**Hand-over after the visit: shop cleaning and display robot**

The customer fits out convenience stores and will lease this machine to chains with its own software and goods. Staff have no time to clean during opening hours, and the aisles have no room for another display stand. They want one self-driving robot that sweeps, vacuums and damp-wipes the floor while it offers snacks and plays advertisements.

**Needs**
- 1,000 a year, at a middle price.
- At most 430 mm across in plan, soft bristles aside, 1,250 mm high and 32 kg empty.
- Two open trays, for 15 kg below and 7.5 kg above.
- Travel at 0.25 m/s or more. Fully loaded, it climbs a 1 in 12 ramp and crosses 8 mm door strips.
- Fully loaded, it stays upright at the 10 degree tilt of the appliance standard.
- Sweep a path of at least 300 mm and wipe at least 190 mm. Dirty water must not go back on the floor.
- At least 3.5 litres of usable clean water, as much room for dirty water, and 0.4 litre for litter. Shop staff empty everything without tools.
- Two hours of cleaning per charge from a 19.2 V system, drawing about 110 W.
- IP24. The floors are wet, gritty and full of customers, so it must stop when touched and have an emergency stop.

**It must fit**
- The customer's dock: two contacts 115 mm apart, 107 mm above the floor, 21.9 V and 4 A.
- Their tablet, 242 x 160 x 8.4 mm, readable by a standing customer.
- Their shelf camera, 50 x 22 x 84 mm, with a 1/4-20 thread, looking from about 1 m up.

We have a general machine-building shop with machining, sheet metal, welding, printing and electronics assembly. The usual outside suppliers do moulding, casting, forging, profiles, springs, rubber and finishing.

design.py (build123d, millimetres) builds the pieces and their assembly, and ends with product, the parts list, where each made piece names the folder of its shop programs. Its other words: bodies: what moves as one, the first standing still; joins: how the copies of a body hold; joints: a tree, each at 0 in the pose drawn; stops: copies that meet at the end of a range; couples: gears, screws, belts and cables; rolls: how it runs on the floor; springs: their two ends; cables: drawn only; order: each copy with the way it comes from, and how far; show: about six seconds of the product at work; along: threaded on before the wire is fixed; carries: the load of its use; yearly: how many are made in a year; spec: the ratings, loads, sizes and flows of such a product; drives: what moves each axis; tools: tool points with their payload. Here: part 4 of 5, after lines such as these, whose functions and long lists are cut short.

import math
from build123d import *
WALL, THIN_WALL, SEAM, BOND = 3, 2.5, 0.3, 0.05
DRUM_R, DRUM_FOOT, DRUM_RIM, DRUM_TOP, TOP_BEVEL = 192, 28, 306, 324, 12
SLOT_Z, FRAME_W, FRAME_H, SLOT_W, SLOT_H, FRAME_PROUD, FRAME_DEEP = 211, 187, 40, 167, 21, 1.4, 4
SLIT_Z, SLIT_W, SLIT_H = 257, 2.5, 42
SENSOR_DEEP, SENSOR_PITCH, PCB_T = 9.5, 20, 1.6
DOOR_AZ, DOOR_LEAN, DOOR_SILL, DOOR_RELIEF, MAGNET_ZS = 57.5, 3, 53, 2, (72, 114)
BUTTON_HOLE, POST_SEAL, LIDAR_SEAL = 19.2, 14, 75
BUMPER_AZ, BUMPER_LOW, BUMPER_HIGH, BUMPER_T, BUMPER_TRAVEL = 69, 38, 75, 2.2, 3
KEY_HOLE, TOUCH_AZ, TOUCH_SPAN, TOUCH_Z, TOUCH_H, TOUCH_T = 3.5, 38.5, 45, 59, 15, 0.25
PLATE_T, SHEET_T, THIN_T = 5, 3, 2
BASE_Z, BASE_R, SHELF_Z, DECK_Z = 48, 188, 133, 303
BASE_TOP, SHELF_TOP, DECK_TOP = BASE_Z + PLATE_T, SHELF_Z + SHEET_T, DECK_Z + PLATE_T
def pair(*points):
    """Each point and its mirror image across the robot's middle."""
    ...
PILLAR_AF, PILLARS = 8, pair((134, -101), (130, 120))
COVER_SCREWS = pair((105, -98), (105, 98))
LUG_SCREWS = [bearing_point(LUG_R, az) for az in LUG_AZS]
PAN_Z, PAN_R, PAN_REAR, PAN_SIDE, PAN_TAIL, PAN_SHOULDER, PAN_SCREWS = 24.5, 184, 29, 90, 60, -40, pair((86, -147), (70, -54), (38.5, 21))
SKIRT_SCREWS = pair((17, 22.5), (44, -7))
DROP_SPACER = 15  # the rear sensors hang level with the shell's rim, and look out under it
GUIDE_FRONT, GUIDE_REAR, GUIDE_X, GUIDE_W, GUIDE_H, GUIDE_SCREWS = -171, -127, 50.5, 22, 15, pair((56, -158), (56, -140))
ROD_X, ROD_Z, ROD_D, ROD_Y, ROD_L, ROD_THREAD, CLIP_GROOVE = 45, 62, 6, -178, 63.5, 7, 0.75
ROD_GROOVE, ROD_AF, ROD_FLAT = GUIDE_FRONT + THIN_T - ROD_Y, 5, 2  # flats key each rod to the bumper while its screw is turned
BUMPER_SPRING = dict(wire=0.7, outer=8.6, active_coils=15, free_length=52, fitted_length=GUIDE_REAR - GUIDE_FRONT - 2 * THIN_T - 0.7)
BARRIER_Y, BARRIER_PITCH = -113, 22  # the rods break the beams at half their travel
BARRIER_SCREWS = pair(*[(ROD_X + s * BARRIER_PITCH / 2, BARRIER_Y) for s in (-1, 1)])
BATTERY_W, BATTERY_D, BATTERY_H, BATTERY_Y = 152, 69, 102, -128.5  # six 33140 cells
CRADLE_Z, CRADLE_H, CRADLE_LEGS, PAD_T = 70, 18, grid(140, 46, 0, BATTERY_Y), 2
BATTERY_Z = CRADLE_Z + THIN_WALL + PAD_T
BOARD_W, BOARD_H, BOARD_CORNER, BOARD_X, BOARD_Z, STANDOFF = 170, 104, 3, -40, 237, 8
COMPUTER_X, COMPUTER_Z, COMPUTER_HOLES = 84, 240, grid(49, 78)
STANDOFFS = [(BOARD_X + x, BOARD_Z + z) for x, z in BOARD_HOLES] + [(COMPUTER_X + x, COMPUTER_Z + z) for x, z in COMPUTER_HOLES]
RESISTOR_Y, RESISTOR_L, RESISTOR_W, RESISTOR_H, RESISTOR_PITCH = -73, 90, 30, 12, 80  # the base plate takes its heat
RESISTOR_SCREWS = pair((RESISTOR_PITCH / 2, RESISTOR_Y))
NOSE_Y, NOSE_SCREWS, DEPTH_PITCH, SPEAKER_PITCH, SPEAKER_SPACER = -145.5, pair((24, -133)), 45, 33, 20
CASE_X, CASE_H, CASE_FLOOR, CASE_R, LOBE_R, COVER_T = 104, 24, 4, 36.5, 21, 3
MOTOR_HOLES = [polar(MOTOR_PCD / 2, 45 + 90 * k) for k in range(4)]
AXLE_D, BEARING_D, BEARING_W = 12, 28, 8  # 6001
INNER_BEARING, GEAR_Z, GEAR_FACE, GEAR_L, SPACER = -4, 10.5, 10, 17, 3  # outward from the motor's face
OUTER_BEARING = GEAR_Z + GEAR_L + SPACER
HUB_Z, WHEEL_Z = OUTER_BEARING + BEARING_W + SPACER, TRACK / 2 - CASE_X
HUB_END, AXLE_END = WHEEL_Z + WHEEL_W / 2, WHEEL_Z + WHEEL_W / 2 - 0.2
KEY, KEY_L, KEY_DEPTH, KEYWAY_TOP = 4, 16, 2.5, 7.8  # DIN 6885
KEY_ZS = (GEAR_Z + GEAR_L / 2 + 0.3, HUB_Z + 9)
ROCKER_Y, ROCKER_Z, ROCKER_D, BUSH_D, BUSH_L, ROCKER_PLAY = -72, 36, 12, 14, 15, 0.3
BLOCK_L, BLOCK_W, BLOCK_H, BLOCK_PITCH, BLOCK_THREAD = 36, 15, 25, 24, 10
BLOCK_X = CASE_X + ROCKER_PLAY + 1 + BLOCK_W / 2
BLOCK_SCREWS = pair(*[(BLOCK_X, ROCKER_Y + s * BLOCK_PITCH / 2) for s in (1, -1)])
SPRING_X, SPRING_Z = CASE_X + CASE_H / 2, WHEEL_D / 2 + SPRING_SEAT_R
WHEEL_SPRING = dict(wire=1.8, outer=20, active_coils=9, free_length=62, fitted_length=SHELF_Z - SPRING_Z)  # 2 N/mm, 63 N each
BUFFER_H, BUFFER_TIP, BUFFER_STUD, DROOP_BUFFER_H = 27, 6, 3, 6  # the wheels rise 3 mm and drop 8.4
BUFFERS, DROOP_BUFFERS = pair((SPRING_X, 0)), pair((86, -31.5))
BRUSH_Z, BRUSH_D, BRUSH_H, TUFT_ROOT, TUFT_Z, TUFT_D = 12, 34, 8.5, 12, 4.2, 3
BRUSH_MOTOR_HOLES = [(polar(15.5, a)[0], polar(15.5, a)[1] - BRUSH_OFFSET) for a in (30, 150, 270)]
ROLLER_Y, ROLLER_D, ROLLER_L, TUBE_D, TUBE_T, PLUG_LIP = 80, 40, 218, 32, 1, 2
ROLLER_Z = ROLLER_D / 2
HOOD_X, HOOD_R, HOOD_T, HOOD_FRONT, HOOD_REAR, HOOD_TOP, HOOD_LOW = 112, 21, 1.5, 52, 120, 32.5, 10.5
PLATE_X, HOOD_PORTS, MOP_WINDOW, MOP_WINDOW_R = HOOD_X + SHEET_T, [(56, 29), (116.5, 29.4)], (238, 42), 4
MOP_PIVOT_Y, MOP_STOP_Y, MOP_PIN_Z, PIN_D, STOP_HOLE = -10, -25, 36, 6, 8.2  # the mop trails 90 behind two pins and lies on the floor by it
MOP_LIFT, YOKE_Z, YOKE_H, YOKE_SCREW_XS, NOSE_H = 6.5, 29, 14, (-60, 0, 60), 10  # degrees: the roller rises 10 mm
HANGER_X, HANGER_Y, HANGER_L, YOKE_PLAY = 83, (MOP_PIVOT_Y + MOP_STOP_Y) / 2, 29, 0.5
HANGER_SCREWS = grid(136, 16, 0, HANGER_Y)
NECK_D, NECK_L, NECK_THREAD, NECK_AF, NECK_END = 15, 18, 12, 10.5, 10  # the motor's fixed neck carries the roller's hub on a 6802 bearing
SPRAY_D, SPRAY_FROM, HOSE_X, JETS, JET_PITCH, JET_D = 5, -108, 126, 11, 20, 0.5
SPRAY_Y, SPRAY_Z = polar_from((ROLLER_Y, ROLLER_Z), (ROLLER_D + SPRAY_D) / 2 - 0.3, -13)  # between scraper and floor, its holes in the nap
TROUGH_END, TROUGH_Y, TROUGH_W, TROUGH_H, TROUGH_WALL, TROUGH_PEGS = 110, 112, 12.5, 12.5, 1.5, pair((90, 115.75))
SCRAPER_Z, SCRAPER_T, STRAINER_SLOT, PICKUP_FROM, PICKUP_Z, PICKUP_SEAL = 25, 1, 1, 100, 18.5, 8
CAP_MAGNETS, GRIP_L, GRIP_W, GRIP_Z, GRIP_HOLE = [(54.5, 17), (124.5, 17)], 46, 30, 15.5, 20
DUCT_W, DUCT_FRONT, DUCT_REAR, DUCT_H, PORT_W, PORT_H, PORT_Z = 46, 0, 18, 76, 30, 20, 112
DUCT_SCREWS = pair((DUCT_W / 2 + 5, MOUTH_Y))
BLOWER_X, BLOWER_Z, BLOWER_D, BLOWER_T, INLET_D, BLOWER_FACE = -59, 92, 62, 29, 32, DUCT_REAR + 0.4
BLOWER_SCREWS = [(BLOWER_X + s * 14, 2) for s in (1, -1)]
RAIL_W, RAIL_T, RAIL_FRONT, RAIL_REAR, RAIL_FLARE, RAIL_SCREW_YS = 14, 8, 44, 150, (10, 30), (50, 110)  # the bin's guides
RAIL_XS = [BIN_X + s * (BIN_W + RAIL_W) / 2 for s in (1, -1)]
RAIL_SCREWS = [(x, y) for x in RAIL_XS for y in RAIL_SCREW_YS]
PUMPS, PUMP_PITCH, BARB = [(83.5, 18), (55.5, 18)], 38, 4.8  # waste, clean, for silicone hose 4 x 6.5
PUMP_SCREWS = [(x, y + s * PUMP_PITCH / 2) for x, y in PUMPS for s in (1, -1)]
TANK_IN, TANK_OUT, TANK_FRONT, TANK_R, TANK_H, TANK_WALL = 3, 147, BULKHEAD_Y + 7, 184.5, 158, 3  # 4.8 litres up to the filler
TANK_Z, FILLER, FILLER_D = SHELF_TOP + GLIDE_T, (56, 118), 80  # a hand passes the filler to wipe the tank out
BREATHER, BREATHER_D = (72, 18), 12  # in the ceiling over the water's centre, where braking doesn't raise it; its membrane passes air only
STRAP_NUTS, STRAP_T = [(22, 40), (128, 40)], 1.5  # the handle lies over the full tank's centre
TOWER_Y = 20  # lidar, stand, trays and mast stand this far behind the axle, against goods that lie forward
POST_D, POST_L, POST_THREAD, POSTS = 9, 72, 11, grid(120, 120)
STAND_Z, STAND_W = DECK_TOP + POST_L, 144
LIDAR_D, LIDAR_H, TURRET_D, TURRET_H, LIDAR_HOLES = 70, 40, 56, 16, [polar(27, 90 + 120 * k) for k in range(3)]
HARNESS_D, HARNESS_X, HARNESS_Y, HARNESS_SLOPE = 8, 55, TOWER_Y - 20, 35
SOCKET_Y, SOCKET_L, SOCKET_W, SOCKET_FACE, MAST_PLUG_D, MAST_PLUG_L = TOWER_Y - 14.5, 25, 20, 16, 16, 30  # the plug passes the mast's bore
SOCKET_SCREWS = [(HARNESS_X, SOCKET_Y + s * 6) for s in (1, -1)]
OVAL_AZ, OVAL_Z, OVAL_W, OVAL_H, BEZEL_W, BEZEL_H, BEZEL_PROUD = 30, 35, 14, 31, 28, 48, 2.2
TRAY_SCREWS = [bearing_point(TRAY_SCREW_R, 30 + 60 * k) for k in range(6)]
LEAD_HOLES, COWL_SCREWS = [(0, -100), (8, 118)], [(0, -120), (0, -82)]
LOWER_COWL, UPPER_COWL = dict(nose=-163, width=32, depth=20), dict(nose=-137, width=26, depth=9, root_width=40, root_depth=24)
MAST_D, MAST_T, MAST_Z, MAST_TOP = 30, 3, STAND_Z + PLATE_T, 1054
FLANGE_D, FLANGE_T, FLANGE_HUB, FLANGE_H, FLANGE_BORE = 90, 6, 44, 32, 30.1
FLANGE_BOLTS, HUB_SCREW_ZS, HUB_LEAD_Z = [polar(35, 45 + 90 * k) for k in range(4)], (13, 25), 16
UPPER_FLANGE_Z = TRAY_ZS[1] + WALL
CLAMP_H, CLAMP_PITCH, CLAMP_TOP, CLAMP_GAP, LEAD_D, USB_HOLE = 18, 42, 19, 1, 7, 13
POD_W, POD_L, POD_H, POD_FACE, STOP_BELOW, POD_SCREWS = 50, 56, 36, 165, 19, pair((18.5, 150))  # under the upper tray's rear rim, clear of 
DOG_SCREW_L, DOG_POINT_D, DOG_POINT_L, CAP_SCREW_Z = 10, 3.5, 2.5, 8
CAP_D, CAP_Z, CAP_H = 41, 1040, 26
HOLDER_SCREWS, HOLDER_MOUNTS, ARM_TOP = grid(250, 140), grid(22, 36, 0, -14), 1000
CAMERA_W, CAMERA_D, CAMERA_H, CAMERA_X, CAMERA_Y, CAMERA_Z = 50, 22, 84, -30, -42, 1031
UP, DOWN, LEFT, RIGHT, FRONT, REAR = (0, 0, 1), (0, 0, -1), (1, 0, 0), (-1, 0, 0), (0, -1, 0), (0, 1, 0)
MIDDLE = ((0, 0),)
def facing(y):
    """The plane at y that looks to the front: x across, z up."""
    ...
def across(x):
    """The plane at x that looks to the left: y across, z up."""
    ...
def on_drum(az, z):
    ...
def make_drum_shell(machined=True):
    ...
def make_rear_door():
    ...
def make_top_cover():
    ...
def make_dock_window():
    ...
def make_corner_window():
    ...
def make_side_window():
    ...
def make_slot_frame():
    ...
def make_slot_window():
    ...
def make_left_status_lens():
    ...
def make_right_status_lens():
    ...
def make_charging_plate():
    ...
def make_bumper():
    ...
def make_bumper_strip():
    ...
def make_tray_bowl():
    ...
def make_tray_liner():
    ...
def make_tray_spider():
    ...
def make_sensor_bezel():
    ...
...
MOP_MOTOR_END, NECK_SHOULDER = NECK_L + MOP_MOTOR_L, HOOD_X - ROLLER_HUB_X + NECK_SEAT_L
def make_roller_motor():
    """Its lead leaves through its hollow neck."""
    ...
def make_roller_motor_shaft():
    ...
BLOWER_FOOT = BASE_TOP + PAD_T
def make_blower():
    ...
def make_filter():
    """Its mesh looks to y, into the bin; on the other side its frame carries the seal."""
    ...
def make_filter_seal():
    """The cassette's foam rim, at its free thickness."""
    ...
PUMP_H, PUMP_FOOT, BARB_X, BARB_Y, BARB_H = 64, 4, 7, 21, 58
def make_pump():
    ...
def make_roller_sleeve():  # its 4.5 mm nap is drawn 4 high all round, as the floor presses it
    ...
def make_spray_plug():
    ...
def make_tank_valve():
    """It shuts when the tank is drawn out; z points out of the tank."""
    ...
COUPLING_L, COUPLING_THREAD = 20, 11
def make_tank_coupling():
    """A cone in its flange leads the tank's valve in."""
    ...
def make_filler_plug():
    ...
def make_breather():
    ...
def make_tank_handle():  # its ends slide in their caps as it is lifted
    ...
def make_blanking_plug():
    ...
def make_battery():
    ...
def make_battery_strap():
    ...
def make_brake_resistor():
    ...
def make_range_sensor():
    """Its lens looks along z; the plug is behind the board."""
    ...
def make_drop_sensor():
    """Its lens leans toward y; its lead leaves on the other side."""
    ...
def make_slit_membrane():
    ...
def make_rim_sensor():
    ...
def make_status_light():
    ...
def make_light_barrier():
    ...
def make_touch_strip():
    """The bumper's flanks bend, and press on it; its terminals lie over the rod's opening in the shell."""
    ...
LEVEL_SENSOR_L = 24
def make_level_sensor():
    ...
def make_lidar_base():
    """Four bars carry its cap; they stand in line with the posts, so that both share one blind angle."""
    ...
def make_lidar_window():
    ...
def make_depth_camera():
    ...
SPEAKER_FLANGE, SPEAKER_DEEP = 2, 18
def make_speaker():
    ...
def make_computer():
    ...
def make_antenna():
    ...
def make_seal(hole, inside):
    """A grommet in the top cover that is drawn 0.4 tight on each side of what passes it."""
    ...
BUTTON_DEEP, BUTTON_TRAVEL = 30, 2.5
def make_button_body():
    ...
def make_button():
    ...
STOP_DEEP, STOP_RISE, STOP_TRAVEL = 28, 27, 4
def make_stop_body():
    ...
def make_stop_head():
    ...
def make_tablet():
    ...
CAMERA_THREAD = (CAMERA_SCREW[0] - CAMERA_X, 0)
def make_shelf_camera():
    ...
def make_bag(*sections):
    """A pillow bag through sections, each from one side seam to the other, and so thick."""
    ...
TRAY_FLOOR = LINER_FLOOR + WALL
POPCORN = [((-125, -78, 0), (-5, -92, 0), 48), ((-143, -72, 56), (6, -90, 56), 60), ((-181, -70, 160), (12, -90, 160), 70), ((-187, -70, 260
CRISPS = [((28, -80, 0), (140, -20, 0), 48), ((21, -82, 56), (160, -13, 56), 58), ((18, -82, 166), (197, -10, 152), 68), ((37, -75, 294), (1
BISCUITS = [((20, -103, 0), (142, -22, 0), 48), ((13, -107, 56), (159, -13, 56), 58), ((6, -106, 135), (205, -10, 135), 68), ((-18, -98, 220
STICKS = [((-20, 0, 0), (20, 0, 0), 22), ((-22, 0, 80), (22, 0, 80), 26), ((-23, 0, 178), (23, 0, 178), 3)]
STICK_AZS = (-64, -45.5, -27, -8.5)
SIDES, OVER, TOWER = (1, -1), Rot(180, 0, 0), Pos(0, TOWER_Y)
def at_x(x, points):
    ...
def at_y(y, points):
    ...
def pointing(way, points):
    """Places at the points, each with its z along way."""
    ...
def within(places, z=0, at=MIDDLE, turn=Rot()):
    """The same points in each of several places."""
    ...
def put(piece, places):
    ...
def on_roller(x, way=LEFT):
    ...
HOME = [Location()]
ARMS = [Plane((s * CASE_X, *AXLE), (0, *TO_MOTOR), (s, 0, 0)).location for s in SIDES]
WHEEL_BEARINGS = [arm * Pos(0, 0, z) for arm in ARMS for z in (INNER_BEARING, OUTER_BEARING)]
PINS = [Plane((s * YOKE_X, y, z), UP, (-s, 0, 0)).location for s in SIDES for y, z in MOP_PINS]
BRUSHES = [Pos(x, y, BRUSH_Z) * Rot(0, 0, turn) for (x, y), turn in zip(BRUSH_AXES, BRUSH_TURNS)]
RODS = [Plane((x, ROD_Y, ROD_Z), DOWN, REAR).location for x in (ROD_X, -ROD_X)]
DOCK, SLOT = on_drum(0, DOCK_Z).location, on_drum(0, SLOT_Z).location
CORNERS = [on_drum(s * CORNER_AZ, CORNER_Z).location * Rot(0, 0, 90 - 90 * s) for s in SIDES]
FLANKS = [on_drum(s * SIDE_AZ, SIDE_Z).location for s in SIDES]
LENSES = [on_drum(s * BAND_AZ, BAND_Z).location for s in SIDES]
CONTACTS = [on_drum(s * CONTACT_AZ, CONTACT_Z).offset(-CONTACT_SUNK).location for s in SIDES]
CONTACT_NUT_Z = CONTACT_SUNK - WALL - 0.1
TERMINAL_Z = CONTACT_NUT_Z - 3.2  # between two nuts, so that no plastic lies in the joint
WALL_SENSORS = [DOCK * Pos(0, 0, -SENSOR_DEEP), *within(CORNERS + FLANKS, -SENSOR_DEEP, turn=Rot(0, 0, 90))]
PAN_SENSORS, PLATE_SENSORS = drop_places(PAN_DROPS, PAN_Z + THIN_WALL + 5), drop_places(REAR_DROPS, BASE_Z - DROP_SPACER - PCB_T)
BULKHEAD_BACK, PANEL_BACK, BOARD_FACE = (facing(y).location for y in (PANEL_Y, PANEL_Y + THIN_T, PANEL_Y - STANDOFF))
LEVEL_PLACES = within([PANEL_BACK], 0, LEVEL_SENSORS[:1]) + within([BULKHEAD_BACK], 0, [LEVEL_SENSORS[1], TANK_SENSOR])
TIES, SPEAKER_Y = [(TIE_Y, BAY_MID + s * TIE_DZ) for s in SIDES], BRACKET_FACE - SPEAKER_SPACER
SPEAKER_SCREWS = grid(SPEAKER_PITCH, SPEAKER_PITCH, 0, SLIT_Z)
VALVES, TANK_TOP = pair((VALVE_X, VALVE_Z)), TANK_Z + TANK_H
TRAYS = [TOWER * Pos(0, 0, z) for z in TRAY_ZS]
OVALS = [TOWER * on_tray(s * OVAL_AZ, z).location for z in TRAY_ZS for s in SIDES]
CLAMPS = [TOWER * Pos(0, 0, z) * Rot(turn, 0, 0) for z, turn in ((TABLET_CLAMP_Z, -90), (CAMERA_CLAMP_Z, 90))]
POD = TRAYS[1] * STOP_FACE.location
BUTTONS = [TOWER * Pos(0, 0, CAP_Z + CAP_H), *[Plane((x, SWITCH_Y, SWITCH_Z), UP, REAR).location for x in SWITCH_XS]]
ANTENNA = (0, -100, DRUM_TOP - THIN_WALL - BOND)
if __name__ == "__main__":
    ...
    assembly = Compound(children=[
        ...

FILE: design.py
        *put(make_wheel_gear(), within(ARMS, GEAR_Z)),  # Wheel gear
        *put(make_key(), [arm * Plane((AXLE_D / 2 - KEY_DEPTH, 0, z), UP, LEFT).location for arm in ARMS for z in KEY_ZS]),  # Key
        *put(make_ring(AXLE_D, 17.1, BEARING_W), WHEEL_BEARINGS),  # Wheel bearing inner ring
        *put(make_outer_ring(17.1, BEARING_D, BEARING_W), WHEEL_BEARINGS),  # Wheel bearing outer ring
        *put(make_wave_washer(), within(ARMS, OUTER_BEARING + BEARING_W)),  # Wave washer
        *put(make_ring(AXLE_D + 0.1, AXLE_COLLAR_D, SPACER), [arm * Pos(0, 0, z - SPACER) for arm in ARMS for z in (OUTER_BEARING, HUB_Z)]),  # Axle spacer
        *put(make_wheel_hub(), within(ARMS, WHEEL_Z)),  # Wheel hub
        *put(make_tyre(), within(ARMS, WHEEL_Z)),  # Tyre
        *put(make_ring(5.3, 20, 1.5), within(ARMS, HUB_END)),  # Hub washer
        *put(make_button_screw(5, 10), within(ARMS, HUB_END + 1.5)),  # Hub screw
        # rocker
        Plane((0, ROCKER_Y, ROCKER_Z), REAR, LEFT).location * make_rocker_shaft(),  # Rocker shaft-1
        *put(make_rocker_arm(), [across(CASE_X - PLATE_T).location, across(-CASE_X).location]),  # Rocker arm
        *put(make_pivot_block(), within(HOME, BASE_Z, pair((BLOCK_X, ROCKER_Y)))),  # Pivot block
        *put(make_arm_bush(), [Plane((s * (BLOCK_X - BLOCK_W / 2), ROCKER_Y, ROCKER_Z), z_dir=(-s, 0, 0)).location for s in SIDES]),  # Arm bush
        *put(make_button_screw(5, 12), within(HOME, BASE_TOP, BLOCK_SCREWS)),  # Block screw
        *put(make_spring(**WHEEL_SPRING), within(HOME, SPRING_Z, BUFFERS)),  # Wheel spring
        *put(make_buffer(), within(HOME, SHELF_Z, BUFFERS, OVER)),  # Arm buffer
        *put(make_droop_buffer(), within(HOME, BASE_TOP, DROOP_BUFFERS, OVER)),  # Droop buffer
        # bumper
        *put(make_bumper_guide(), [Pos(), Pos(0, GUIDE_FRONT + GUIDE_REAR) * Rot(0, 0, 180)]),  # Bumper guide
        *put(make_button_screw(4, 6), within(HOME, BASE_TOP + THIN_T, GUIDE_SCREWS)),  # Guide screw
        *put(make_bumper_rod(), RODS),  # Bumper rod
        *put(make_e_clip(5, 11), within(RODS, ROD_GROOVE)),  # Rod clip
        *put(make_spring(**BUMPER_SPRING), within(RODS, ROD_GROOVE + 0.7)),  # Bumper spring
        Pos(0, -BUMPER_TRAVEL) * make_bumper(),  # Bumper-1
        Pos(0, -BUMPER_TRAVEL) * make_bumper_strip(),  # Bumper strip-1
        *put(make_button_screw(3, 8), within(RODS, -THIN_WALL, turn=OVER)),  # Bumper screw
        *put(make_light_barrier(), within(HOME, BASE_TOP, pair((ROD_X, BARRIER_Y)))),  # Light barrier
        *put(make_button_screw(3, 6), within(HOME, BASE_TOP + THIN_WALL, BARRIER_SCREWS)),  # Barrier screw
        *put(make_touch_strip(), [Rot(0, 0, s * TOUCH_AZ) for s in SIDES]),  # Touch strip
        # sweeping
        Pos() * make_chassis_pan(),  # Chassis pan-1
        *put(make_button_screw(4, 8), within(HOME, BASE_Z - WALL, PAN_SCREWS, OVER)),  # Pan screw
        Pos() * make_nozzle_skirt(),  # Nozzle skirt-1
        *put(make_tapping_screw(2.9, 9.5), within(HOME, PAN_Z - THIN_T, SKIRT_SCREWS, OVER)),  # Skirt screw
        *put(make_brush_motor(), BRUSH_PLACES),  # Brush motor
        *put(make_brush_shaft(), within(BRUSHES, BRUSH_FLOOR + BRUSH_SHAFT_L, turn=OVER)),  # Brush motor shaft
        *put(make_button_screw(3, 5), within(BRUSH_PLACES, THIN_WALL, BRUSH_MOTOR_HOLES)),  # Brush motor screw
        *put(make_dust_ring(), within(BRUSHES, BRUSH_H)),  # Dust ring
        *put(make_brush_hub(), BRUSHES),  # Brush hub
        *put(make_tuft(), [brush * tuft_place(k).location for brush in BRUSHES for k in range(3)]),  # Bristle tuft
        *put(make_button_screw(3, 8), within(BRUSHES, turn=OVER)),  # Brush screw
        # suction
        Pos() * make_suction_duct(),  # Suction duct-1
        *put(make_button_screw(4, 8), within(HOME, BASE_TOP + WALL, DUCT_SCREWS)),  # Duct screw
        facing(DUCT_REAR + GASKET_T).location * Pos(0, PORT_Z) * make_duct_gasket(),  # Duct gasket-1
        Pos() * make_blower(),  # Blower-1
        Pos(BLOWER_X, BLOWER_SCREWS[0][1], BASE_TOP) * make_blower_pad(),  # Blower pad-1
        *put(make_button_screw(4, 12), within(HOME, BASE_Z, BLOWER_SCREWS, OVER)),  # Blower screw
        facing(BLOWER_FACE + GASKET_T).location * Pos(BLOWER_X, BLOWER_Z) * make_blower_gasket(),  # Blower gasket-1
        *put(make_bin_guide(), [Pos(RAIL_XS[0], 0, BASE_TOP), Pos(RAIL_XS[1], 0, BASE_TOP + RAIL_T) * Rot(0, 180, 0)]),  # Bin guide
        *put(make_button_screw(4, 12), within(HOME, BASE_TOP + RAIL_T, RAIL_SCREWS)),  # Bin guide screw
        Pos() * make_dust_bin(),  # Dust bin-1
        FILTER_PLACE * make_filter(),  # Filter-1
        FILTER_PLACE * make_filter_seal(),  # Filter seal-1
        Pos() * make_bin_lid(),  # Bin lid-1
        # mopping
        *put(make_mop_hanger(), [Pos(), Pos(0, 2 * HANGER_Y) * Rot(0, 0, 180)]),  # Mop hanger
        *put(make_ring(4.3, 9, 0.8), within(HOME, BASE_Z - SHEET_T, HANGER_SCREWS, OVER)),  # Hanger washer
        *put(make_button_screw(4, 8), within(HOME, BASE_Z - SHEET_T - 0.8, HANGER_SCREWS, OVER)),  # Hanger screw
        *put(make_arm_pin(), PINS),  # Arm pin
        *put(make_e_clip(5, 11), within(PINS, PIN_GROOVE)),  # Pin clip
        Pos() * make_mop_yoke(),  # Mop yoke-1
        *put(make_button_screw(4, 10), pointing(FRONT, at_y(HOOD_FRONT - SHEET_T, YOKE_SCREWS))),  # Yoke screw
        Pos() * make_roller_hood(),  # Roller hood-1
        across(HOOD_X).location * make_drive_plate(),  # Drive plate-1
        across(-PLATE_X).location * make_idle_plate(),  # Idle plate-1
        *put(make_button_screw(3, 8), [p for s in SIDES for p in pointing((s, 0, 0), at_x(s * PLATE_X, HOOD_PORTS))]),  # End plate screw
        Plane((0, SPRAY_Y, SPRAY_Z), (0, ROLLER_Y - SPRAY_Y, ROLLER_Z - SPRAY_Z), LEFT).location * make_spray_bar(),  # Spray bar-1
        Pos(SPRAY_FROM, SPRAY_Y, SPRAY_Z) * Rot(0, -90, 0) * make_spray_plug(),  # Spray plug-1
        Plane((0, TROUGH_Y, PICKUP_Z), REAR, LEFT).location * make_pickup_tube(),  # Pickup tube-1
        on_roller(HOOD_X, RIGHT) * make_roller_motor(),  # Roller motor-1
        on_roller(HOOD_X, RIGHT) * make_roller_motor_shaft(),  # Roller motor shaft-1
        on_roller(PLATE_X) * make_nut(NECK_THREAD, 18, 6),  # Roller motor nut-1
        on_roller(HOOD_X - NECK_SHOULDER) * make_ring(NECK_D, NECK_RACE, NECK_BEARING_W),  # Hub bearing inner ring-1
        on_roller(HOOD_X - NECK_SHOULDER) * make_outer_ring(NECK_RACE, NECK_BEARING_D, NECK_BEARING_W),  # Hub bearing outer ring-1
        on_roller(ROLLER_HUB_X) * make_roller_hub(),  # Roller hub-1
        on_roller(ROLLER_HUB_X - 0.5 - NECK_BEARING_W) * make_shaft_seal(NECK_D, NECK_BEARING_D, NECK_BEARING_W),  # Hub seal-1
        on_roller(ROLLER_HUB_X + CORD_Z) * make_o_ring(27.5, CORD),  # Hub O-ring-1
        across(-PLATE_X).location * make_idle_cap(),  # Idle cap-1
        *put(make_magnet(), pointing(RIGHT, at_x(-PLATE_X, CAP_MAGNETS))),  # Cap magnet
        on_roller(DOWEL_END - PLATE_X) * make_dowel(8, 20),  # Idle dowel-1
        Pos() * make_trough(),  # Trough-1
        Plane((TROUGH_END + TROUGH_WALL, TROUGH_Y, PICKUP_Z), REAR, RIGHT).location * make_ring(SPRAY_D - 0.4, PICKUP_SEAL + 0.4, 5),  # Pickup bush-1
        Pos(0, 0, SCRAPER_Z) * make_scraper(),  # Scraper-1
        on_roller(-ROLLER_L / 2) * make_ring(8, 12.5, 7),  # Idle bearing inner ring-1
        on_roller(-ROLLER_L / 2) * make_outer_ring(12.5, 22, 7),  # Idle bearing outer ring-1
        on_roller(0) * make_roller_tube(),  # Roller tube-1
        on_roller(0) * make_roller_sleeve(),  # Roller sleeve-1
        on_roller(DRIVE_PLUG_X) * make_drive_plug(),  # Drive plug-1
        on_roller(-ROLLER_L / 2, RIGHT) * make_idle_plug(),  # Idle plug-1
        Pos(*PUMPS[0], BASE_TOP) * make_pump(),  # Waste pump-1
        Pos(*PUMPS[1], BASE_TOP) * make_pump(),  # Clean pump-1
        *put(make_button_screw(4, 8), within(HOME, BASE_TOP + PUMP_FOOT, PUMP_SCREWS)),  # Pump screw
        Pos(0, 0, TANK_Z) * make_waste_tank(),  # Waste tank-1
        Pos(0, 0, TANK_Z) * make_clean_tank(),  # Clean tank-1
        *put(make_filler_plug(), within(HOME, TANK_TOP, pair(FILLER))),  # Filler plug
        *put(make_breather(), within(HOME, TANK_TOP, pair(BREATHER))),  # Tank breather
        *put(make_rivet_nut(), within(HOME, TANK_TOP, pair(*STRAP_NUTS))),  # Handle nut
        *put(make_tank_handle(), within(HOME, TANK_TOP + NUT_FLANGE, pair(((STRAP_NUTS[0][0] + STRAP_NUTS[1][0]) / 2, STRAP_NUTS[0][1])))),  # Tank handle
        *put(make_button_screw(4, 8), within(HOME, TANK_TOP + NUT_FLANGE + STRAP_T, pair(*STRAP_NUTS))),  # Handle screw
        *put(make_tank_valve(), within([facing(TANK_FRONT).location], 0, VALVES)),  # Tank valve
        Pos() * make_riser(),  # Riser-1
        *put(make_tank_coupling(), within([BULKHEAD_BACK], 0, VALVES)),  # Tank coupling
        *put(make_nut(16, 19, 4), within([BULKHEAD_BACK], THIN_T, VALVES)),  # Coupling nut
        # supply, boards and sensors
        Pos() * make_battery_cradle(),  # Battery cradle-1
        *put(make_button_screw(4, 8), within(HOME, BASE_TOP + WALL, CRADLE_LEGS)),  # Cradle screw
        Pos(0, BATTERY_Y, BATTERY_Z - PAD_T) * make_battery_pad(),  # Battery pad-1
        Pos(0, BATTERY_Y, BATTERY_Z) * make_battery(),  # Battery-1
        Pos() * make_battery_strap(),  # Battery strap-1
        Pos(0, RESISTOR_Y, BASE_TOP) * make_brake_resistor(),  # Brake resistor-1
        *put(make_button_screw(4, 6), within(HOME, BASE_TOP + THIN_T, RESISTOR_SCREWS)),  # Resistor screw
        Pos() * make_switch_bracket(),  # Switch bracket-1
        *put(make_button_screw(4, 6), within(HOME, BASE_TOP + THIN_T, SWITCH_SCREWS)),  # Switch bracket screw
        *put(make_ring(3, 4.2, STANDOFF + THIN_T), within([PANEL_BACK], 0, STANDOFFS)),  # Standoff
        BOARD_FACE * Pos(BOARD_X, BOARD_Z) * make_main_board(),  # Main board-1
        BOARD_FACE * Pos(COMPUTER_X, COMPUTER_Z) * make_computer(),  # Computer-1
        *put(make_button_screw(3, 6), within([BOARD_FACE], PCB_T, STANDOFFS)),  # Board screw
        *put(make_level_sensor(), LEVEL_PLACES[:2]),  # Level sensor
        LEVEL_PLACES[2] * make_level_sensor(),  # Tank sensor-1
        *put(make_nut(14, 17, 4), within(LEVEL_PLACES, THIN_T)),  # Level sensor nut
        *put(make_range_sensor(), WALL_SENSORS[:1]),  # Dock receiver
        *put(make_range_sensor(), WALL_SENSORS[1:]),  # Range sensor
        *put(make_drop_sensor(), PAN_SENSORS + PLATE_SENSORS),  # Drop sensor
        *put(make_tapping_screw(2.2, 6.5), within(WALL_SENSORS + PAN_SENSORS, -PCB_T, SENSOR_HOLES, OVER)),  # Sensor screw
        *put(make_ring(2.7, 5, DROP_SPACER), within(PLATE_SENSORS, -PCB_T, SENSOR_HOLES, OVER)),  # Drop sensor spacer
        *put(make_button_screw(2.5, 20), within(PLATE_SENSORS, 0, SENSOR_HOLES)),  # Drop sensor screw
        Pos() * make_sensor_bracket(),  # Sensor bracket-1
        *put(make_button_screw(4, 8), within(HOME, DECK_TOP + SHEET_T, NOSE_SCREWS)),  # Bracket screw
        facing(BRACKET_FACE).location * Pos(0, SLOT_Z) * make_depth_camera(),  # Depth camera-1
        *put(make_sunk_screw(3, 6), pointing(REAR, at_y(BRACKET_FACE + SHEET_T, pair((DEPTH_PITCH / 2, SLOT_Z))))),  # Depth camera screw
        *put(make_ring(3.2, 6, SPEAKER_SPACER), pointing(FRONT, at_y(BRACKET_FACE, SPEAKER_SCREWS))),  # Speaker spacer
        facing(SPEAKER_Y).location * Pos(0, SLIT_Z) * make_speaker(),  # Speaker-1
        *put(make_button_screw(3, 25), pointing(FRONT, at_y(SPEAKER_Y - SPEAKER_FLANGE, SPEAKER_SCREWS))),  # Speaker screw

        TOWER * Pos(0, 0, DECK_TOP) * make_lidar_base(),  # Lidar base-1
        TOWER * Pos(0, 0, DECK_TOP) * make_lidar_window(),  # Lidar window-1
        *put(make_sunk_screw(3, 10), within([TOWER], DECK_Z, LIDAR_HOLES, OVER)),  # Lidar screw
        # drum
        Pos() * make_drum_shell(),  # Drum shell-1
        *put(make_button_screw(4, 8), within(HOME, DECK_TOP + WALL, LUG_SCREWS)),  # Shell screw
        on_drum(0, SLIT_Z).location * make_slit_membrane(),  # Slit membrane-1
        DOCK * make_dock_window(),  # Dock window-1
        *put(make_corner_window(), CORNERS),  # Corner window
        *put(make_side_window(), FLANKS),  # Side window
        SLOT * make_slot_frame(),  # Slot frame-1
        SLOT * make_slot_window(),  # Slot window-1
        LENSES[0] * make_left_status_lens(),  # Left status lens-1
        LENSES[1] * make_right_status_lens(),  # Right status lens-1
        *put(make_status_light(), LENSES),  # Status light
        *put(make_charging_plate(), CONTACTS),  # Charging plate
        *put(make_weld_stud(), within(CONTACTS, turn=OVER)),  # Contact stud
        *put(make_ring_terminal(), within(CONTACTS, TERMINAL_Z, turn=OVER)),  # Ring terminal
        *put(make_nut(4, 7, 3.2), within(CONTACTS, CONTACT_NUT_Z, turn=OVER) + within(CONTACTS, TERMINAL_Z - 0.8, turn=OVER)),  # Contact nut
        Pos() * make_top_cover(),  # Top cover-1
        *put(make_button_screw(4, 6), within(HOME, DECK_TOP + THIN_WALL, COVER_SCREWS)),  # Cover screw
        *put(make_seal((POST_SEAL, POST_SEAL), POST_D), within([TOWER], DRUM_TOP, POSTS)),  # Post seal
        TOWER * Pos(0, 0, DRUM_TOP) * make_seal((LIDAR_SEAL, LIDAR_SEAL), LIDAR_D),  # Lidar seal-1
        Pos(HARNESS_X, SOCKET_Y, DRUM_TOP) * make_seal(COVER_SLOT, SOCKET_W),  # Socket seal-1
        Pos(ANTENNA) * OVER * make_antenna(),  # Antenna-1
        Pos() * make_rear_door(),  # Rear door-1
        *put(make_magnet(), pointing(REAR, at_y(PILLARS[2][1] + PILLAR_AF / 2, pair(*[(PILLARS[2][0], z) for z in MAGNET_ZS])))),  # Door magnet
        # stand, trays and mast
        *put(make_stand_post(), within([TOWER], DECK_TOP, POSTS)),  # Stand post
        *put(make_sunk_screw(5, 12), within([TOWER], DECK_Z, POSTS, OVER)),  # Post foot screw
        *put(make_button_screw(5, 12), within([TOWER], MAST_Z, POSTS)),  # Post head screw
        TOWER * Pos(0, 0, STAND_Z) * make_stand_plate(),  # Stand plate-1
        *put(make_mast_flange(), [TOWER * Pos(0, 0, MAST_Z), TOWER * Pos(0, 0, UPPER_FLANGE_Z) * Rot(0, 180, 0)]),  # Mast flange
        TOWER * Pos(0, 0, MAST_Z) * make_mast(),  # Mast-1
        *put(make_ring(4.6, LEAD_D + 0.2, 11), [Plane((0, TOWER_Y + side * (MAST_D / 2 - 4), z), z_dir=(0, side, 0)).location for side, z in MAST_LEADS]),  # Lead bush
        *put(make_ring(4.6, USB_HOLE + 0.2, 7), [Plane((0, TOWER_Y + side * (MAST_D / 2 - 5.5), z), z_dir=(0, side, 0)).location for side, z in MAST_USB]),  # USB bush
        *put(make_dog_screw(), pointing(REAR, [(0, TOWER_Y + MAST_D / 2 + DOG_SCREW_L - DOG_POINT_L, z) for z in MAST_SCREW_ZS])),  # Mast screw
        *put(make_tray_bowl(), TRAYS),  # Tray bowl
        *put(make_tray_spider(), within(TRAYS, WALL)),  # Tray spider
        *put(make_tray_liner(), TRAYS),  # Tray liner
        *put(make_blanking_plug(), within(TRAYS, TRAY_FLOOR, POSTS) + within(TRAYS[1:], 0, POSTS, OVER)),  # Blanking plug
        *put(make_cap_screw(6, 16), within(TRAYS, WALL + SHEET_T, FLANGE_BOLTS)),  # Flange bolt
        *put(make_nut(6, 10, 5.2), within([TOWER], UPPER_FLANGE_Z - FLANGE_T, FLANGE_BOLTS, OVER * Rot(0, 0, 90))),  # Flange nut
        *put(make_tapping_screw(2.9, 16), within(TRAYS, 0, TRAY_SCREWS, OVER)),  # Tray screw
        *put(make_sensor_bezel(), OVALS),  # Sensor bezel
        *put(make_rim_sensor(), within(OVALS, BEZEL_PROUD - 0.2)),  # Rim sensor
        TRAYS[0] * make_lower_cable_cowl(),  # Lower cable cowl-1
        TRAYS[1] * make_upper_cable_cowl(),  # Upper cable cowl-1
        *put(make_button_screw(3, 30), within(TRAYS[:1], -LOWER_COWL["depth"], COWL_SCREWS, OVER)),  # Lower cowl screw
        *put(make_button_screw(3, 12), within(TRAYS[1:], -6, COWL_SCREWS, OVER)),  # Upper cowl screw
        # mast head
        *put(make_tapped_saddle(), CLAMPS),  # Tapped saddle
        *put(make_clamp_saddle(), within(CLAMPS, turn=OVER)),  # Clamp saddle
        *put(make_cap_screw(4, 30), within(CLAMPS, -CLAMP_TOP, CLAMP_SCREWS, OVER)),  # Clamp screw
        *put(make_button_screw(4, 10), within(CLAMPS, CLAMP_TOP + SHEET_T, CLAMP_SCREWS)),  # Fitting screw
        TRAYS[1] * make_stop_pod(),  # Stop pod-1
        *put(make_button_screw(3, 12), within(TRAYS[1:], -6, POD_SCREWS, OVER)),  # Pod screw
        POD * make_stop_body(),  # Emergency stop body-1
        POD * make_stop_head(),  # Emergency stop button-1
        POD * Pos(0, 0, -THIN_WALL - 4) * make_ring(16, 20, 4),  # Emergency stop nut-1
        TOWER * make_tablet_bracket(),  # Tablet bracket-1
        TOWER * HOLDER.location * make_tablet_back(),  # Tablet back-1
        *put(make_sunk_screw(3, 6), within([TOWER * HOLDER.location], WALL, HOLDER_MOUNTS)),  # Holder screw
        TOWER * HOLDER.location * Pos(0, 0, WALL) * make_tablet(),  # Tablet-1
        TOWER * HOLDER.location * make_tablet_frame(),  # Tablet frame-1
        *put(make_tapping_screw(2.2, 9.5), within([TOWER * HOLDER.location], 0, HOLDER_SCREWS, OVER)),  # Tablet frame screw
        TOWER * make_camera_bracket(),  # Camera bracket-1
        TOWER * Pos(CAMERA_X, CAMERA_Y, CAMERA_Z) * make_shelf_camera(),  # Shelf camera-1
        TOWER * Pos(*CAMERA_SCREW, CAMERA_Z - SHEET_T) * OVER * make_button_screw(6.35, 8),  # Camera screw-1
        TOWER * Pos(0, 0, CAP_Z) * make_mast_cap(),  # Mast cap-1
        TOWER * Plane((0.1 - CAP_D / 2, 0, CAP_Z + CAP_SCREW_Z), z_dir=RIGHT).location * make_button_screw(3, 10),  # Cap screw-1
        *put(make_button_body(), BUTTONS),  # Push switch body
        *put(make_button(), BUTTONS),  # Push switch button
        *put(make_nut(19, 22, 3), within(BUTTONS[:1], -THIN_WALL, turn=OVER) + within(BUTTONS[1:], -THIN_T, turn=OVER)),  # Push switch nut
        # goods
        TRAYS[1] * Pos(0, 0, TRAY_FLOOR) * make_bag(*POPCORN),  # Popcorn bag-1
        TRAYS[1] * Pos(0, 0, TRAY_FLOOR) * make_bag(*CRISPS),  # Crisp bag-1
        TRAYS[0] * Pos(0, 0, TRAY_FLOOR) * make_bag(*BISCUITS),  # Biscuit bag-1
        *put(make_bag(*STICKS), [TRAYS[0] * Rot(0, 0, az) * Pos(0, -148, TRAY_FLOOR) for az in STICK_AZS]),  # Snack pack
    ])


# ---------------------------------------------------------------- the product
def each(name, last, first=1):
    return [f"{name}-{k}" for k in range(first, last + 1)]


def half(name, side, count=1):
    """The copies of the left (1) or right (2) side."""
    return each(name, side * count, (side - 1) * count + 1)


def made(material, finish, *names, **more):
    return {name: {"folder": name.lower().replace(" ", "_"), "material": material, "finish": finish, **more} for name in names}


def standard(size, *names, finish="zinc steel"):
    return {name: {"bought": size, "finish": finish} for name in names}


def unit(what, material, finish, grams, *threads, **more):
    return {"bought": what, "material": material, "finish": finish, "grams": grams, **({"threads": [t for group in threads for t in group]} if threads else {}), **more}


def thread(d, pitch, z0, z1, at=MIDDLE, male=False):
    return [{"male": male, "d": d, "pitch": pitch, "from": [x, y, z0], "to": [x, y, z1]} for x, y in at]


WHITE, BLACK, BLACK_PAINT, ZINC, STEEL = "#f4f4f2 plastic", "#141416 plastic", "black paint", "zinc steel", "mild steel S235"
WHEEL_MOTOR = "brushless planetary gear motor 36 mm, 19.2 V 30 W, 19:1, 150 rpm, 1.4 N m, with Hall encoder and 0.1 N m power-off brake"
ROLLER_MOTOR = "sealed in-roller planetary gear motor 28 mm, 19.2 V 30 W, 240 rpm, 0.7 N m, with drive dog and ground 15 mm neck, M12 x 1"
BRUSH_MOTOR = "spur gear motor 37 mm, 19.2 V, 160 rpm, 0.18 N m, D shaft with tapped end"
CASTER, LIDAR = "swivel castor, top plate 42 x 42, 36 x 18 polyurethane, 35 kg", "360 degree lidar scanner, 12 m, 5 V 2 W, sealed"
PUSH_SWITCH, STOP_SWITCH = "latching push switch, stainless barrel M19, 5 A, IP67, with sealed plug", "emergency stop switch, barrel M16, 30 mm mushroom, latching, 2 NC"
MAST_CONNECTOR = "keyed push-pull connector, 26 poles, 3 A, sealed, with slanted base"
FILTER = "pleated filter cassette 70 x 58 x 20, class E10, 0.03 m2, with mesh pre-screen and foam seal"

PIECES = {
    **made("ABS V0", WHITE, "Drum shell", "Rear door"),
    **made("ABS", WHITE, "Tray bowl", "Tray liner", "Sensor bezel", "Lower cable cowl", "Upper cable cowl", "Mast cap"),
    **made("ABS", "#d9d9d7 plastic", "Tablet back", "Tablet frame"),
    **made("ABS V0", BLACK, "Top cover", "Battery cradle"),
    **made("ABS", BLACK, "Bumper", "Chassis pan", "Suction duct", "Trough", "Bin lid"),
    **made("ABS", "#1284dc plastic", "Slot frame"),
    **made("ABS", "#f2c500 plastic", "Stop pod"),
    **made("PC", "#08080a plastic", "Dock window", "Corner window", "Side window", "Slot window"),
    **made("PC", "#8cf5c0 plastic", "Left status lens", "Right status lens"),
    **made("PC", "clear", "Dust bin"),
    **made("PA6-GF30", BLACK, "Wheel hub", "Brush hub"),
    **made("PBT-GF30", BLACK, "Idle cap", "Drive plug", "Idle plug"),  # it doesn't swell in water
    **made("TPU", "#303033 rubber", "Tyre", "Nozzle skirt"),
    **made("HDPE", "#e6ecee plastic", "Waste tank", "Clean tank"),
    **made("PET", WHITE, "Tank glide"),
    **made("acetal (POM)", BLACK, "Bin guide", "Caster skid"),
    **made("rubber EPDM", "#26262a rubber", "Bumper strip", "Blower pad"),
    **made("foam", "dark grey foam", "Duct gasket", "Blower gasket", "Battery pad"),
    **made("felt", "grey felt", "Dust ring"),
    **made(STEEL, ZINC, "Base plate", "Shelf", "Tank divider", "Deck", "Bay wall", "Bulkhead", "Board panel", "Sensor bracket", "Switch bracket", "Bumper guide", "Tray spider",
           "Mop hanger"),
    **made("structural steel S355", ZINC, "Rocker shaft", "Rocker arm"),
    **made(STEEL, "white paint", "Tablet bracket"),
    **made(STEEL, BLACK_PAINT, "Stand plate", "Camera bracket"),
    **made("free-cutting steel 11SMnPb30", "blackened steel", "Stand post"),
    **made("steel C45", "blackened steel", "Wheel axle"),
    **made("alloy steel 42CrMo4", "steel", "Wheel gear", "Pinion"),
    **made("stainless steel 303", "stainless steel", "Arm pin", "Bumper rod"),
    **made("stainless steel 304", "stainless steel", "Scraper", "Spray bar", "Pickup tube", "Riser", "Drive plate", "Mop yoke"),
    **made("stainless steel 430", "stainless steel", "Idle plate"),
    **made("spring steel", ZINC, "Bumper spring", "Wheel spring"),
    **made("aluminium A380", "aluminium", "Gear case", "Gear cover"),
    **made("aluminium A380", BLACK_PAINT, "Clamp saddle", "Tapped saddle"),
    **made("aluminium 6063-T6", "aluminium", "Roller hood", "Roller tube", "Mast"),
    **made("aluminium 6061-T6", "aluminium", "Pivot block", "Roller hub"),
    **made("aluminium 6061-T6", "#38383b anodised aluminium", "Mast flange"),
    **made("brass C260", "nickel", "Charging plate"),
    **made("FR4", "green", "Main board"),
    # Screws that bear on ABS are locked by a nylon patch, if at all: liquid thread lock would crack it.
    **standard("ISO7380 M2.5x20", "Drop sensor screw"),
    **standard("ISO7380 M3x5 with nylon patch", "Brush motor screw"),
    **standard("ISO7380 M3x6", "Barrier screw", "Board screw"),
    **standard("ISO7380 M3x8 with nylon patch", "Bumper screw", "Brush screw", "End plate screw", finish="stainless steel"),
    **standard("ISO7380 M3x10", "Cap screw"),
    **standard("ISO7380 M3x12", "Upper cowl screw", "Pod screw"),
    **standard("ISO7380 M3x25 with nylon patch", "Speaker screw"),
    **standard("ISO7380 M3x30", "Lower cowl screw"),
    **standard("ISO7380 M4x6 with nylon patch", "Bulkhead screw", "Guide screw", "Switch bracket screw", "Cover screw", "Resistor screw"),
    **standard("ISO7380 M4x8 with nylon patch", "Shelf screw", "Caster screw", "Pan screw", "Duct screw", "Pump screw", "Hanger screw", "Cradle screw", "Bracket screw", "Shell screw"),
    **standard("ISO7380 M4x8 with nylon patch", "Handle screw", finish="stainless steel"),
    **standard("ISO7380 M4x10 with nylon patch", "Deck screw", "Fitting screw"),
    **standard("ISO7380 M4x10 with nylon patch", "Yoke screw", finish="stainless steel"),
    **standard("ISO7380 M4x12 with nylon patch", "Blower screw", "Bin guide screw"),
    **standard("ISO7380 M5x10 with thread lock", "Hub screw"),
    **standard("ISO7380 M5x12 with thread lock", "Pillar screw", "Post head screw", "Block screw"),
    **standard("ISO4762 M3x8 with thread lock", "Wheel motor screw"),
    **standard("ISO4762 M4x10 with thread lock", "Case screw"),
    **standard("ISO4762 M4x30", "Clamp screw", finish="blackened steel"),
    **standard("ISO4762 M4x35 with thread lock", "Module screw"),
    **standard("ISO4762 M6x16 with thread lock", "Flange bolt"),
    **standard("ISO10642 M3x6 with nylon patch", "Holder screw", "Panel screw", "Depth camera screw"),
    **standard("ISO10642 M3x10 with nylon patch", "Lidar screw", "Socket screw"),
    **standard("ISO10642 M4x16", "Skid screw"),
    **standard("ISO10642 M5x12 with thread lock", "Post foot screw", "Pillar head screw"),
    **standard("ISO4026 M4x5 with thread lock", "Pinion set screw"),
    **standard("ISO7089 M4", "Caster washer", "Hanger washer"),
    **standard("CLINCH M3", "Panel nut"),
    **standard("CLINCH M4", "Wall nut", "Bulkhead nut"),
    **standard("TAPPING 2.2x6.5", "Sensor screw"),
    **standard("TAPPING 2.2x9.5", "Tablet frame screw"),
    **standard("TAPPING 2.9x9.5", "Skirt screw", finish="stainless steel"),
    **standard("TAPPING 2.9x16", "Tray screw"),
    **standard("ISO4032 M4", "Contact nut"),
    **standard("ISO4032 M6", "Flange nut"),
    **standard("ISO4035 M12x1 with thread lock", "Roller motor nut", finish="stainless steel"),
    **standard("ISO2338 3x10", "Case dowel"),
    **standard("ISO2338 8x20", "Idle dowel", finish="stainless steel"),
    **standard("DIN6799 5", "Rod clip"),
    **standard("DIN6799 5", "Pin clip", finish="stainless steel"),
    **standard("STANDOFF M3x10", "Standoff"),
    **standard("MAGNET 8x3", "Door magnet", "Cap magnet", finish="nickel"),
    **standard("BEARING 6001", "Wheel bearing inner ring", "Wheel bearing outer ring", finish="steel"),
    **standard("BEARING 608", "Idle bearing inner ring", "Idle bearing outer ring", finish="stainless steel"),
    **standard("BEARING 6802", "Hub bearing inner ring", "Hub bearing outer ring", finish="stainless steel"),
    **standard("ORING 27.5x1.5 NBR", "Hub O-ring", finish="black rubber"),
    **standard("FOOT 15x6", "Droop buffer", finish="black rubber"),
    "Pillar": unit("hexagon standoff M5 x 80, female-female, 8 across flats, steel", "steel", ZINC, 31, thread(5, 0.8, 0, PILLAR_THREAD), thread(5, 0.8, PILLAR_L, PILLAR_L - PILLAR_THREAD)),
    "Mast screw": unit("dog point socket set screw, 5 mm x 10, to ISO 4028, with thread lock", "steel", "blackened steel", 1.1, thread(5, 0.8, 0, DOG_POINT_L - DOG_SCREW_L, male=True)),
    "Speaker spacer": unit("aluminium round spacer M3 x 20, plain, outside 6", "aluminium", "aluminium", 1.1),
    "Drop sensor spacer": unit("aluminium round spacer M2.5 x 15, plain, outside 5", "aluminium", "aluminium", 0.6),
    "Caster plate": unit(CASTER, "steel", ZINC, 43),
    "Caster fork": unit(CASTER, "steel", ZINC, 40),
    "Caster wheel": unit(CASTER, "polyurethane on nylon", "dark grey plastic", 19),
    "Wheel motor": unit(WHEEL_MOTOR, "steel", "steel", 480, thread(3, 0.5, 0, -MOTOR_THREAD, MOTOR_HOLES)),
    "Wheel motor shaft": unit(WHEEL_MOTOR, "steel", "steel", 11),
    "Roller motor": unit(ROLLER_MOTOR, "stainless steel", "stainless steel", 310, thread(NECK_THREAD, 1, 0, -NECK_END, male=True)),
    "Roller motor shaft": unit(ROLLER_MOTOR, "stainless steel", "stainless steel", 11),
    "Brush motor": unit(BRUSH_MOTOR, "steel", ZINC, 153, thread(3, 0.5, 0, -3.5, BRUSH_MOTOR_HOLES)),
    "Brush motor shaft": unit(BRUSH_MOTOR, "steel", "steel", 4, thread(3, 0.5, BRUSH_SHAFT_L, BRUSH_SHAFT_L - 8)),
    "Key": unit("parallel key DIN6885 A 4 x 4 x 16, steel C45", "steel C45", "steel", 1.9),
    "Axle spacer": unit("steel spacer ring 12 x 16 x 3", "steel", "steel", 2),
    "Hub washer": unit("penny washer 5.3 x 20 x 1.5", "steel", ZINC, 3.4),
    "Wave washer": unit("wave spring washer for bearing 6001, 27.6 x 23 x 0.3, 40 N", "spring steel", "blackened steel", 0.43, flexible=True),
    "Arm bush": unit("flanged plain bush 12 x 14 x 15, flange 20, plastic", "filled pa6 with solid lubricant", "dark grey plastic", 1.1),
    "Arm buffer": unit("conical bump stop 15 x 27, polyurethane 95 Shore A, stud M4 x 3", "polyurethane", BLACK, 5, thread(4, 0.7, 0, -BUFFER_STUD, male=True)),
    "Hub seal": unit("rotary shaft seal 15 x 24 x 5, type A, nbr", "rubber NBR", "black rubber", 3),
    "Case end cap": unit("gearbox end cap 22 x 3, nbr on a steel cup", "rubber NBR", "black rubber", 1.5),
    "Bristle tuft": unit("nylon bristle tuft 3 x 56, fused root", "nylon bristles", BLACK, 0.4),
    "Roller sleeve": unit("microfibre roller sleeve for a 32 mm tube, 214 long, 4.5 mm nap", "fabric", "light grey fabric", 20),
    "Spray plug": unit("silicone plug for a 4 mm bore", "silicone", "black rubber", 0.1),
    "Pickup bush": unit("rubber sealing bush 4.6 x 5 for an 8 mm hole", "rubber EPDM", "black rubber", 0.2),
    "Blower": unit("brushless centrifugal blower 19.2 V 45 W, 4 kPa, with its driver", "pbt", BLACK, 170, thread(4, 0.7, BLOWER_FOOT, BLOWER_FOOT + 8, BLOWER_SCREWS)),
    "Filter": unit(FILTER, "paper", "white paper", 16),
    "Filter seal": unit(FILTER, "foam", "dark grey foam", 0.2),
    "Waste pump": unit("peristaltic pump 19.2 V 4 W, 0.2 l/min", "pp and steel", "dark grey plastic", 70),  # it has no valves for grit to hold open
    "Clean pump": unit("peristaltic metering pump 19.2 V 4 W, 0.1 l/min", "pp and steel", "dark grey plastic", 70),  # at rest it shuts the tank's line
    "Filler plug": unit("tank plug 80 mm", "rubber EPDM", "blue rubber", 22),
    "Tank breather": unit("snap-in membrane vent for a 12 mm hole, 3 mm wall, ePTFE, with sealing ring, watertight to 0.6 bar", "pp", WHITE, 0.8),
    "Tank handle": unit("flat strap handle 126 x 20, holes 106 apart, 20 kg", "pvc on spring steel", BLACK, 9),
    "Handle nut": unit("closed-end rivet nut M4, 6 x 12, stainless", "stainless steel", "stainless steel", 1.7, thread(4, 0.7, NUT_FLANGE, -10)),
    "Tank valve": unit("self-closing push-in tank valve for a 14 mm hole, 8 mm bore", "rubber EPDM", "black rubber", 2.5),
    "Tank coupling": unit("bulkhead coupling M16 x 1 with O-ring and shut-off valve, barb for 4 mm hose", "acetal", WHITE, 4, thread(16, 1, 0, COUPLING_THREAD, male=True)),
    "Coupling nut": unit("panel nut M16 x 1", "pa6", WHITE, 1, thread(16, 1, 0, 4)),
    "Battery": unit("LiFePO4 battery pack 19.2 V 15 Ah, with protection board, thermistor and fuse", "cells in a plastic sleeve", "#2a5fb0 plastic", 2300),
    "Battery strap": unit("hook and loop strap 20 x 560", "webbing", "black fabric", 9, flexible=True),
    "Brake resistor": unit("aluminium-cased braking resistor 10 ohm, 60 W on a steel plate, 90 x 30 x 12, IP65, with leads", "aluminium", "aluminium", 65),
    "Computer": unit("navigation computer module 5 V 8 W, with Wi-Fi on U.FL, four USB ports, 3 W speaker output and heat sink", "FR4 and aluminium", "green", 75),
    "Antenna": unit("flexible antenna 2.4 GHz 2 dBi, self-adhesive", "polyimide", BLACK, 0.5),
    "Level sensor": unit("capacitive level sensor M14 x 1, 5 V", "pbt", "dark grey plastic", 8, thread(14, 1, 0, LEVEL_SENSOR_L - 4, male=True)),
    "Tank sensor": unit("reflex light sensor M14 x 1, 5 V, reach 6 mm", "pbt", "dark grey plastic", 8, thread(14, 1, 0, LEVEL_SENSOR_L - 4, male=True)),
    "Level sensor nut": unit("panel nut M14 x 1", "pa6", "dark grey plastic", 1, thread(14, 1, 0, 4)),
    "Dock receiver": unit("infrared receiver module 5 V", "FR4", BLACK, 2),
    "Range sensor": unit("infrared time-of-flight range sensor module 5 V", "FR4", BLACK, 2),
    "Drop sensor": unit("infrared drop sensor module 5 V, 1 ms, open collector", "FR4", BLACK, 2),
    "Rim sensor": unit("infrared range sensor in a sealed case 14 x 31, 5 V", "pc", "#08080a plastic", 6),
    "Light barrier": unit("slotted light barrier 7 mm, 5 V, open collector, dark-on", "pc", BLACK, 2),
    "Touch strip": unit("force sensor strip 15 x 150, resistive, self-adhesive", "polyester film", BLACK, 0.7),
    "Status light": unit("green LED strip 16 x 8, 5 V 0.2 W, self-adhesive", "polyimide", WHITE, 0.4),
    "Lidar base": unit(LIDAR, "pc and aluminium", BLACK, 186, thread(3, 0.5, 0, 7, LIDAR_HOLES)),
    "Lidar window": unit(LIDAR, "pc", "clear", 4),
    "Depth camera": unit("depth camera 90 x 25, USB, 5 V 2 W", "aluminium", "dark grey paint", 72, thread(3, 0.5, 0, 5, pair((DEPTH_PITCH / 2, 0)))),
    "Speaker": unit("loudspeaker in a 40 mm square frame, 4 ohm, 3 W", "steel and ferrite", ZINC, 44),
    "Contact stud": unit("weld stud M4 x 10, ISO 13918 PT, brass", "brass", "brass", 1.1, thread(4, 0.7, 2, 10, male=True)),
    "Ring terminal": unit("crimp ring terminal M4, 1.5-2.5 mm2", "copper, tinned", "tin", 0.8),
    "Lead bush": unit("rubber cable bush 4.6 x 11 for a 7 mm hole", "rubber EPDM", "black rubber", 0.3),
    "USB bush": unit("slit rubber cable bush 4.6 x 7 for a 13 mm hole", "rubber EPDM", "black rubber", 1),
    "Deck grommet": unit("oval rubber grommet 48 x 22, 5 mm panel", "rubber EPDM", "black rubber", 3),
    "Floor grommet": unit("rubber grommet for a 10 mm hole, 5 mm panel", "rubber EPDM", "black rubber", 0.5),
    "Post seal": unit("rubber grommet for a 14 mm hole, 2.5 mm panel", "rubber EPDM", "black rubber", 0.7),
    "Lidar seal": unit("rubber grommet for a 75 mm hole, 2.5 mm panel", "rubber EPDM", "black rubber", 4.5),
    "Socket seal": unit("oval rubber grommet 29 x 24, 2.5 mm panel", "rubber EPDM", "black rubber", 1.3),
    "Slit membrane": unit("waterproof acoustic membrane 11.5 x 47, self-adhesive", "ptfe film", BLACK, 0.1),
    "Blanking plug": unit("flush blanking plug for a 10 mm hole", "ldpe", WHITE, 0.3),
    "Mast socket": unit(MAST_CONNECTOR, "pa6", BLACK, 14, thread(3, 0.5, DECK_TOP, DECK_TOP + 7, SOCKET_SCREWS)),
    "Mast plug": unit(MAST_CONNECTOR, "pa6", BLACK, 11),
    "Shell plug": unit("keyed in-line plug and socket, 16 poles, 5 A, latching, on an adhesive base", "pa6", BLACK, 9),
    "Push switch body": unit(PUSH_SWITCH, "stainless steel 304", "stainless steel", 21.6, thread(19, 1, 0, -16, male=True)),
    "Push switch button": unit(PUSH_SWITCH, "stainless steel 304", "stainless steel", 3.6),
    "Push switch nut": unit("panel nut M19 x 1", "brass", "nickel", 4.2, thread(19, 1, 0, 3)),
    "Emergency stop body": unit(STOP_SWITCH, "pa6", BLACK, 10, thread(16, 1, 0, -10, male=True)),
    "Emergency stop button": unit(STOP_SWITCH, "pa6", "red plastic", 6),
    "Emergency stop nut": unit("ring nut M16 x 1", "pa6", "grey plastic", 1.5, thread(16, 1, 0, 4)),
    "Tablet": unit("tablet computer 10.1 inch, 242 x 160 x 8.4, with a USB 5 V socket in its back", "glass and aluminium", "#0c0c10 plastic", 500),
    "Shelf camera": unit("shelf camera, USB 5 V 1.5 W, with 1/4-20 thread", "abs", WHITE, 95, thread(6.35, 1.27, 0, 7, [CAMERA_THREAD])),
    "Camera screw": unit("button head screw 1/4-20 x 5/16", "steel", "blackened steel", 3.5, thread(6.35, 1.27, 0, -8, male=True)),
    "Popcorn bag": unit("bag of popcorn", "film", "#86b4e6 plastic", 75, prop=True),
    "Crisp bag": unit("bag of crisps", "film", "#a5a8e0 plastic", 90, prop=True),
    "Biscuit bag": unit("bag of biscuits", "film", "#eadfd6 plastic", 200, prop=True),
    "Snack pack": unit("pack of biscuit sticks", "film", "#dfb98a plastic", 45, prop=True),
}

HANDS = {1: "left", 2: "right"}
SWITCHES = ("pause button", "power button", "brake release")
BODIES = {"frame": ["Base plate-1"],
          "rocker": ["Rocker shaft-1", *each("Wheel motor screw", 8),
                     *[copy for name in ("Rocker arm", "Gear case", "Gear cover", "Case end cap", "Wheel motor", "Wave washer") for copy in each(name, 2)],
                     *[copy for name in ("Case dowel", "Case screw", "Module screw", "Wheel bearing outer ring") for copy in each(name, 4)]],
          "bumper": ["Bumper-1", "Bumper strip-1", *each("Bumper rod", 2), *each("Rod clip", 2), *each("Bumper screw", 2)],
          "mop": ["Roller hood-1", "Mop yoke-1", *each("Yoke screw", 3), "Drive plate-1", "Idle plate-1", *each("End plate screw", 4), "Spray bar-1", "Spray plug-1", "Pickup tube-1",
                  "Roller motor-1", "Roller motor nut-1", "Hub bearing inner ring-1",
                  "Idle cap-1", *each("Cap magnet", 2), "Idle dowel-1", "Idle bearing inner ring-1", "Trough-1", "Pickup bush-1", "Scraper-1"],
          "roller": ["Roller tube-1", "Roller sleeve-1", "Drive plug-1", "Idle plug-1", "Idle bearing outer ring-1", "Roller motor shaft-1",
                     "Roller hub-1", "Hub bearing outer ring-1", "Hub seal-1", "Hub O-ring-1"],
          "stop button": ["Emergency stop button-1"], **{name: [f"Push switch button-{k}"] for k, name in enumerate(SWITCHES, 1)}}
JOINTS = [{"name": "rocker", "type": "hinge", "on": "frame", "moves": "rocker", "at": [0, ROCKER_Y, ROCKER_Z], "axis": RIGHT, "range": [-BUMP, DROOP], "holds_by": "load"},  # the floor sets it
          {"name": "mop", "type": "hinge", "on": "frame", "moves": "mop", "at": [0, MOP_PIVOT_Y, MOP_PIN_Z], "axis": LEFT, "range": [-MOP_DROP, MOP_LIFT], "holds_by": "load"},
          {"name": "roller", "type": "hinge", "on": "mop", "moves": "roller", "at": [0, *ROLLER_AXIS], "axis": RIGHT},  # it turns against the travel, and down on to the scraper
          {"name": "bumper", "type": "slide", "on": "frame", "moves": "bumper", "at": [0, ROD_Y, ROD_Z], "axis": REAR, "range": [0, BUMPER_TRAVEL + 0.1]},
          {"name": "stop button", "type": "slide", "on": "frame", "moves": "stop button", "at": list(POD.position), "axis": list(-STOP_FACE.z_dir), "range": [0, STOP_TRAVEL],
           "holds_by": ["Emergency stop body-1", "Emergency stop button-1"]},
          *[{"name": name, "type": "slide", "on": "frame", "moves": name, "at": list(place.position), "axis": list(-Plane(place).z_dir), "range": [0, BUTTON_TRAVEL],
             "holds_by": [f"Push switch body-{k}", f"Push switch button-{k}"]} for k, (name, place) in enumerate(zip(SWITCHES, BUTTONS), 1)]]
STOPS = [{"joint": "rocker", "at": -BUMP, "between": ["Gear case-1", "Arm buffer-1"]}, {"joint": "rocker", "at": DROOP, "between": ["Wheel motor-1", "Droop buffer-1"]},
         *[{"joint": "mop", "at": end, "between": ["Mop yoke-1", "Arm pin-2"]} for end in (-MOP_DROP, MOP_LIFT)],
         {"joint": "bumper", "at": 0, "between": ["Rod clip-1", "Bumper guide-1"]}, {"joint": "bumper", "at": BUMPER_TRAVEL + 0.1, "between": ["Bumper-1", "Drum shell-1"]}]
DRIVES = [{"joint": "roller", "by": ["Roller motor-1", "Roller motor shaft-1"], "rated": 0.65, "peak": 1.5, "speed": 1440}]
COUPLES, SPRINGS = [], []
JOINS = [
    *[[glide, "Shelf-1", "glue"] for glide in each("Tank glide", 4)],
    *[[arm, "Rocker shaft-1", "weld"] for arm in each("Rocker arm", 2)],
    *[[standoff, "Board panel-1", "press"] for standoff in each("Standoff", len(STANDOFFS))],  # standoffs and nuts are self-clinching
    *[[nut, "Bulkhead-1", "press"] for nut in each("Bulkhead nut", 4) + each("Panel nut", 4)],
    *[[nut, f"Bay wall-{1 + k % 2}", "press"] for k, nut in enumerate(each("Wall nut", 8))],
    *[[grommet, "Base plate-1", "snap"] for grommet in each("Floor grommet", 4)],
    *[[seal, "Top cover-1", "snap"] for seal in [*each("Post seal", 4), "Lidar seal-1", "Socket seal-1"]],
    *[[f"Blanking plug-{k + 1}", ("Tray liner-1", "Tray liner-2", "Tray bowl-2")[k // 4], "snap"] for k in range(12)],
    *[[strip, "Drum shell-1", "glue"] for strip in [*each("Touch strip", 2), "Slit membrane-1"]],
    *[[pane, "Drum shell-1", "glue"] for pane in ["Dock window-1", *each("Corner window", 2), *each("Side window", 2), "Slot frame-1", "Left status lens-1", "Right status lens-1"]],
    *[[magnet, "Rear door-1", "glue"] for magnet in each("Door magnet", 4)],
    *[[magnet, f"Pillar-{3 + k % 2}", "magnet"] for k, magnet in enumerate(each("Door magnet", 4))],  # the door pulls off by hand
    *[[f"Sensor bezel-{k}", f"Tray bowl-{(k + 1) // 2}", "glue"] for k in range(1, 5)],
    *[[f"Rim sensor-{k}", f"Sensor bezel-{k}", "glue"] for k in range(1, 5)],
    *[[bush, "Mast-1", "press"] for bush in each("Lead bush", 2) + each("USB bush", 2)],
    *[[saddle, "Mast-1", "clamp"] for saddle in each("Clamp saddle", 2) + each("Tapped saddle", 2)],
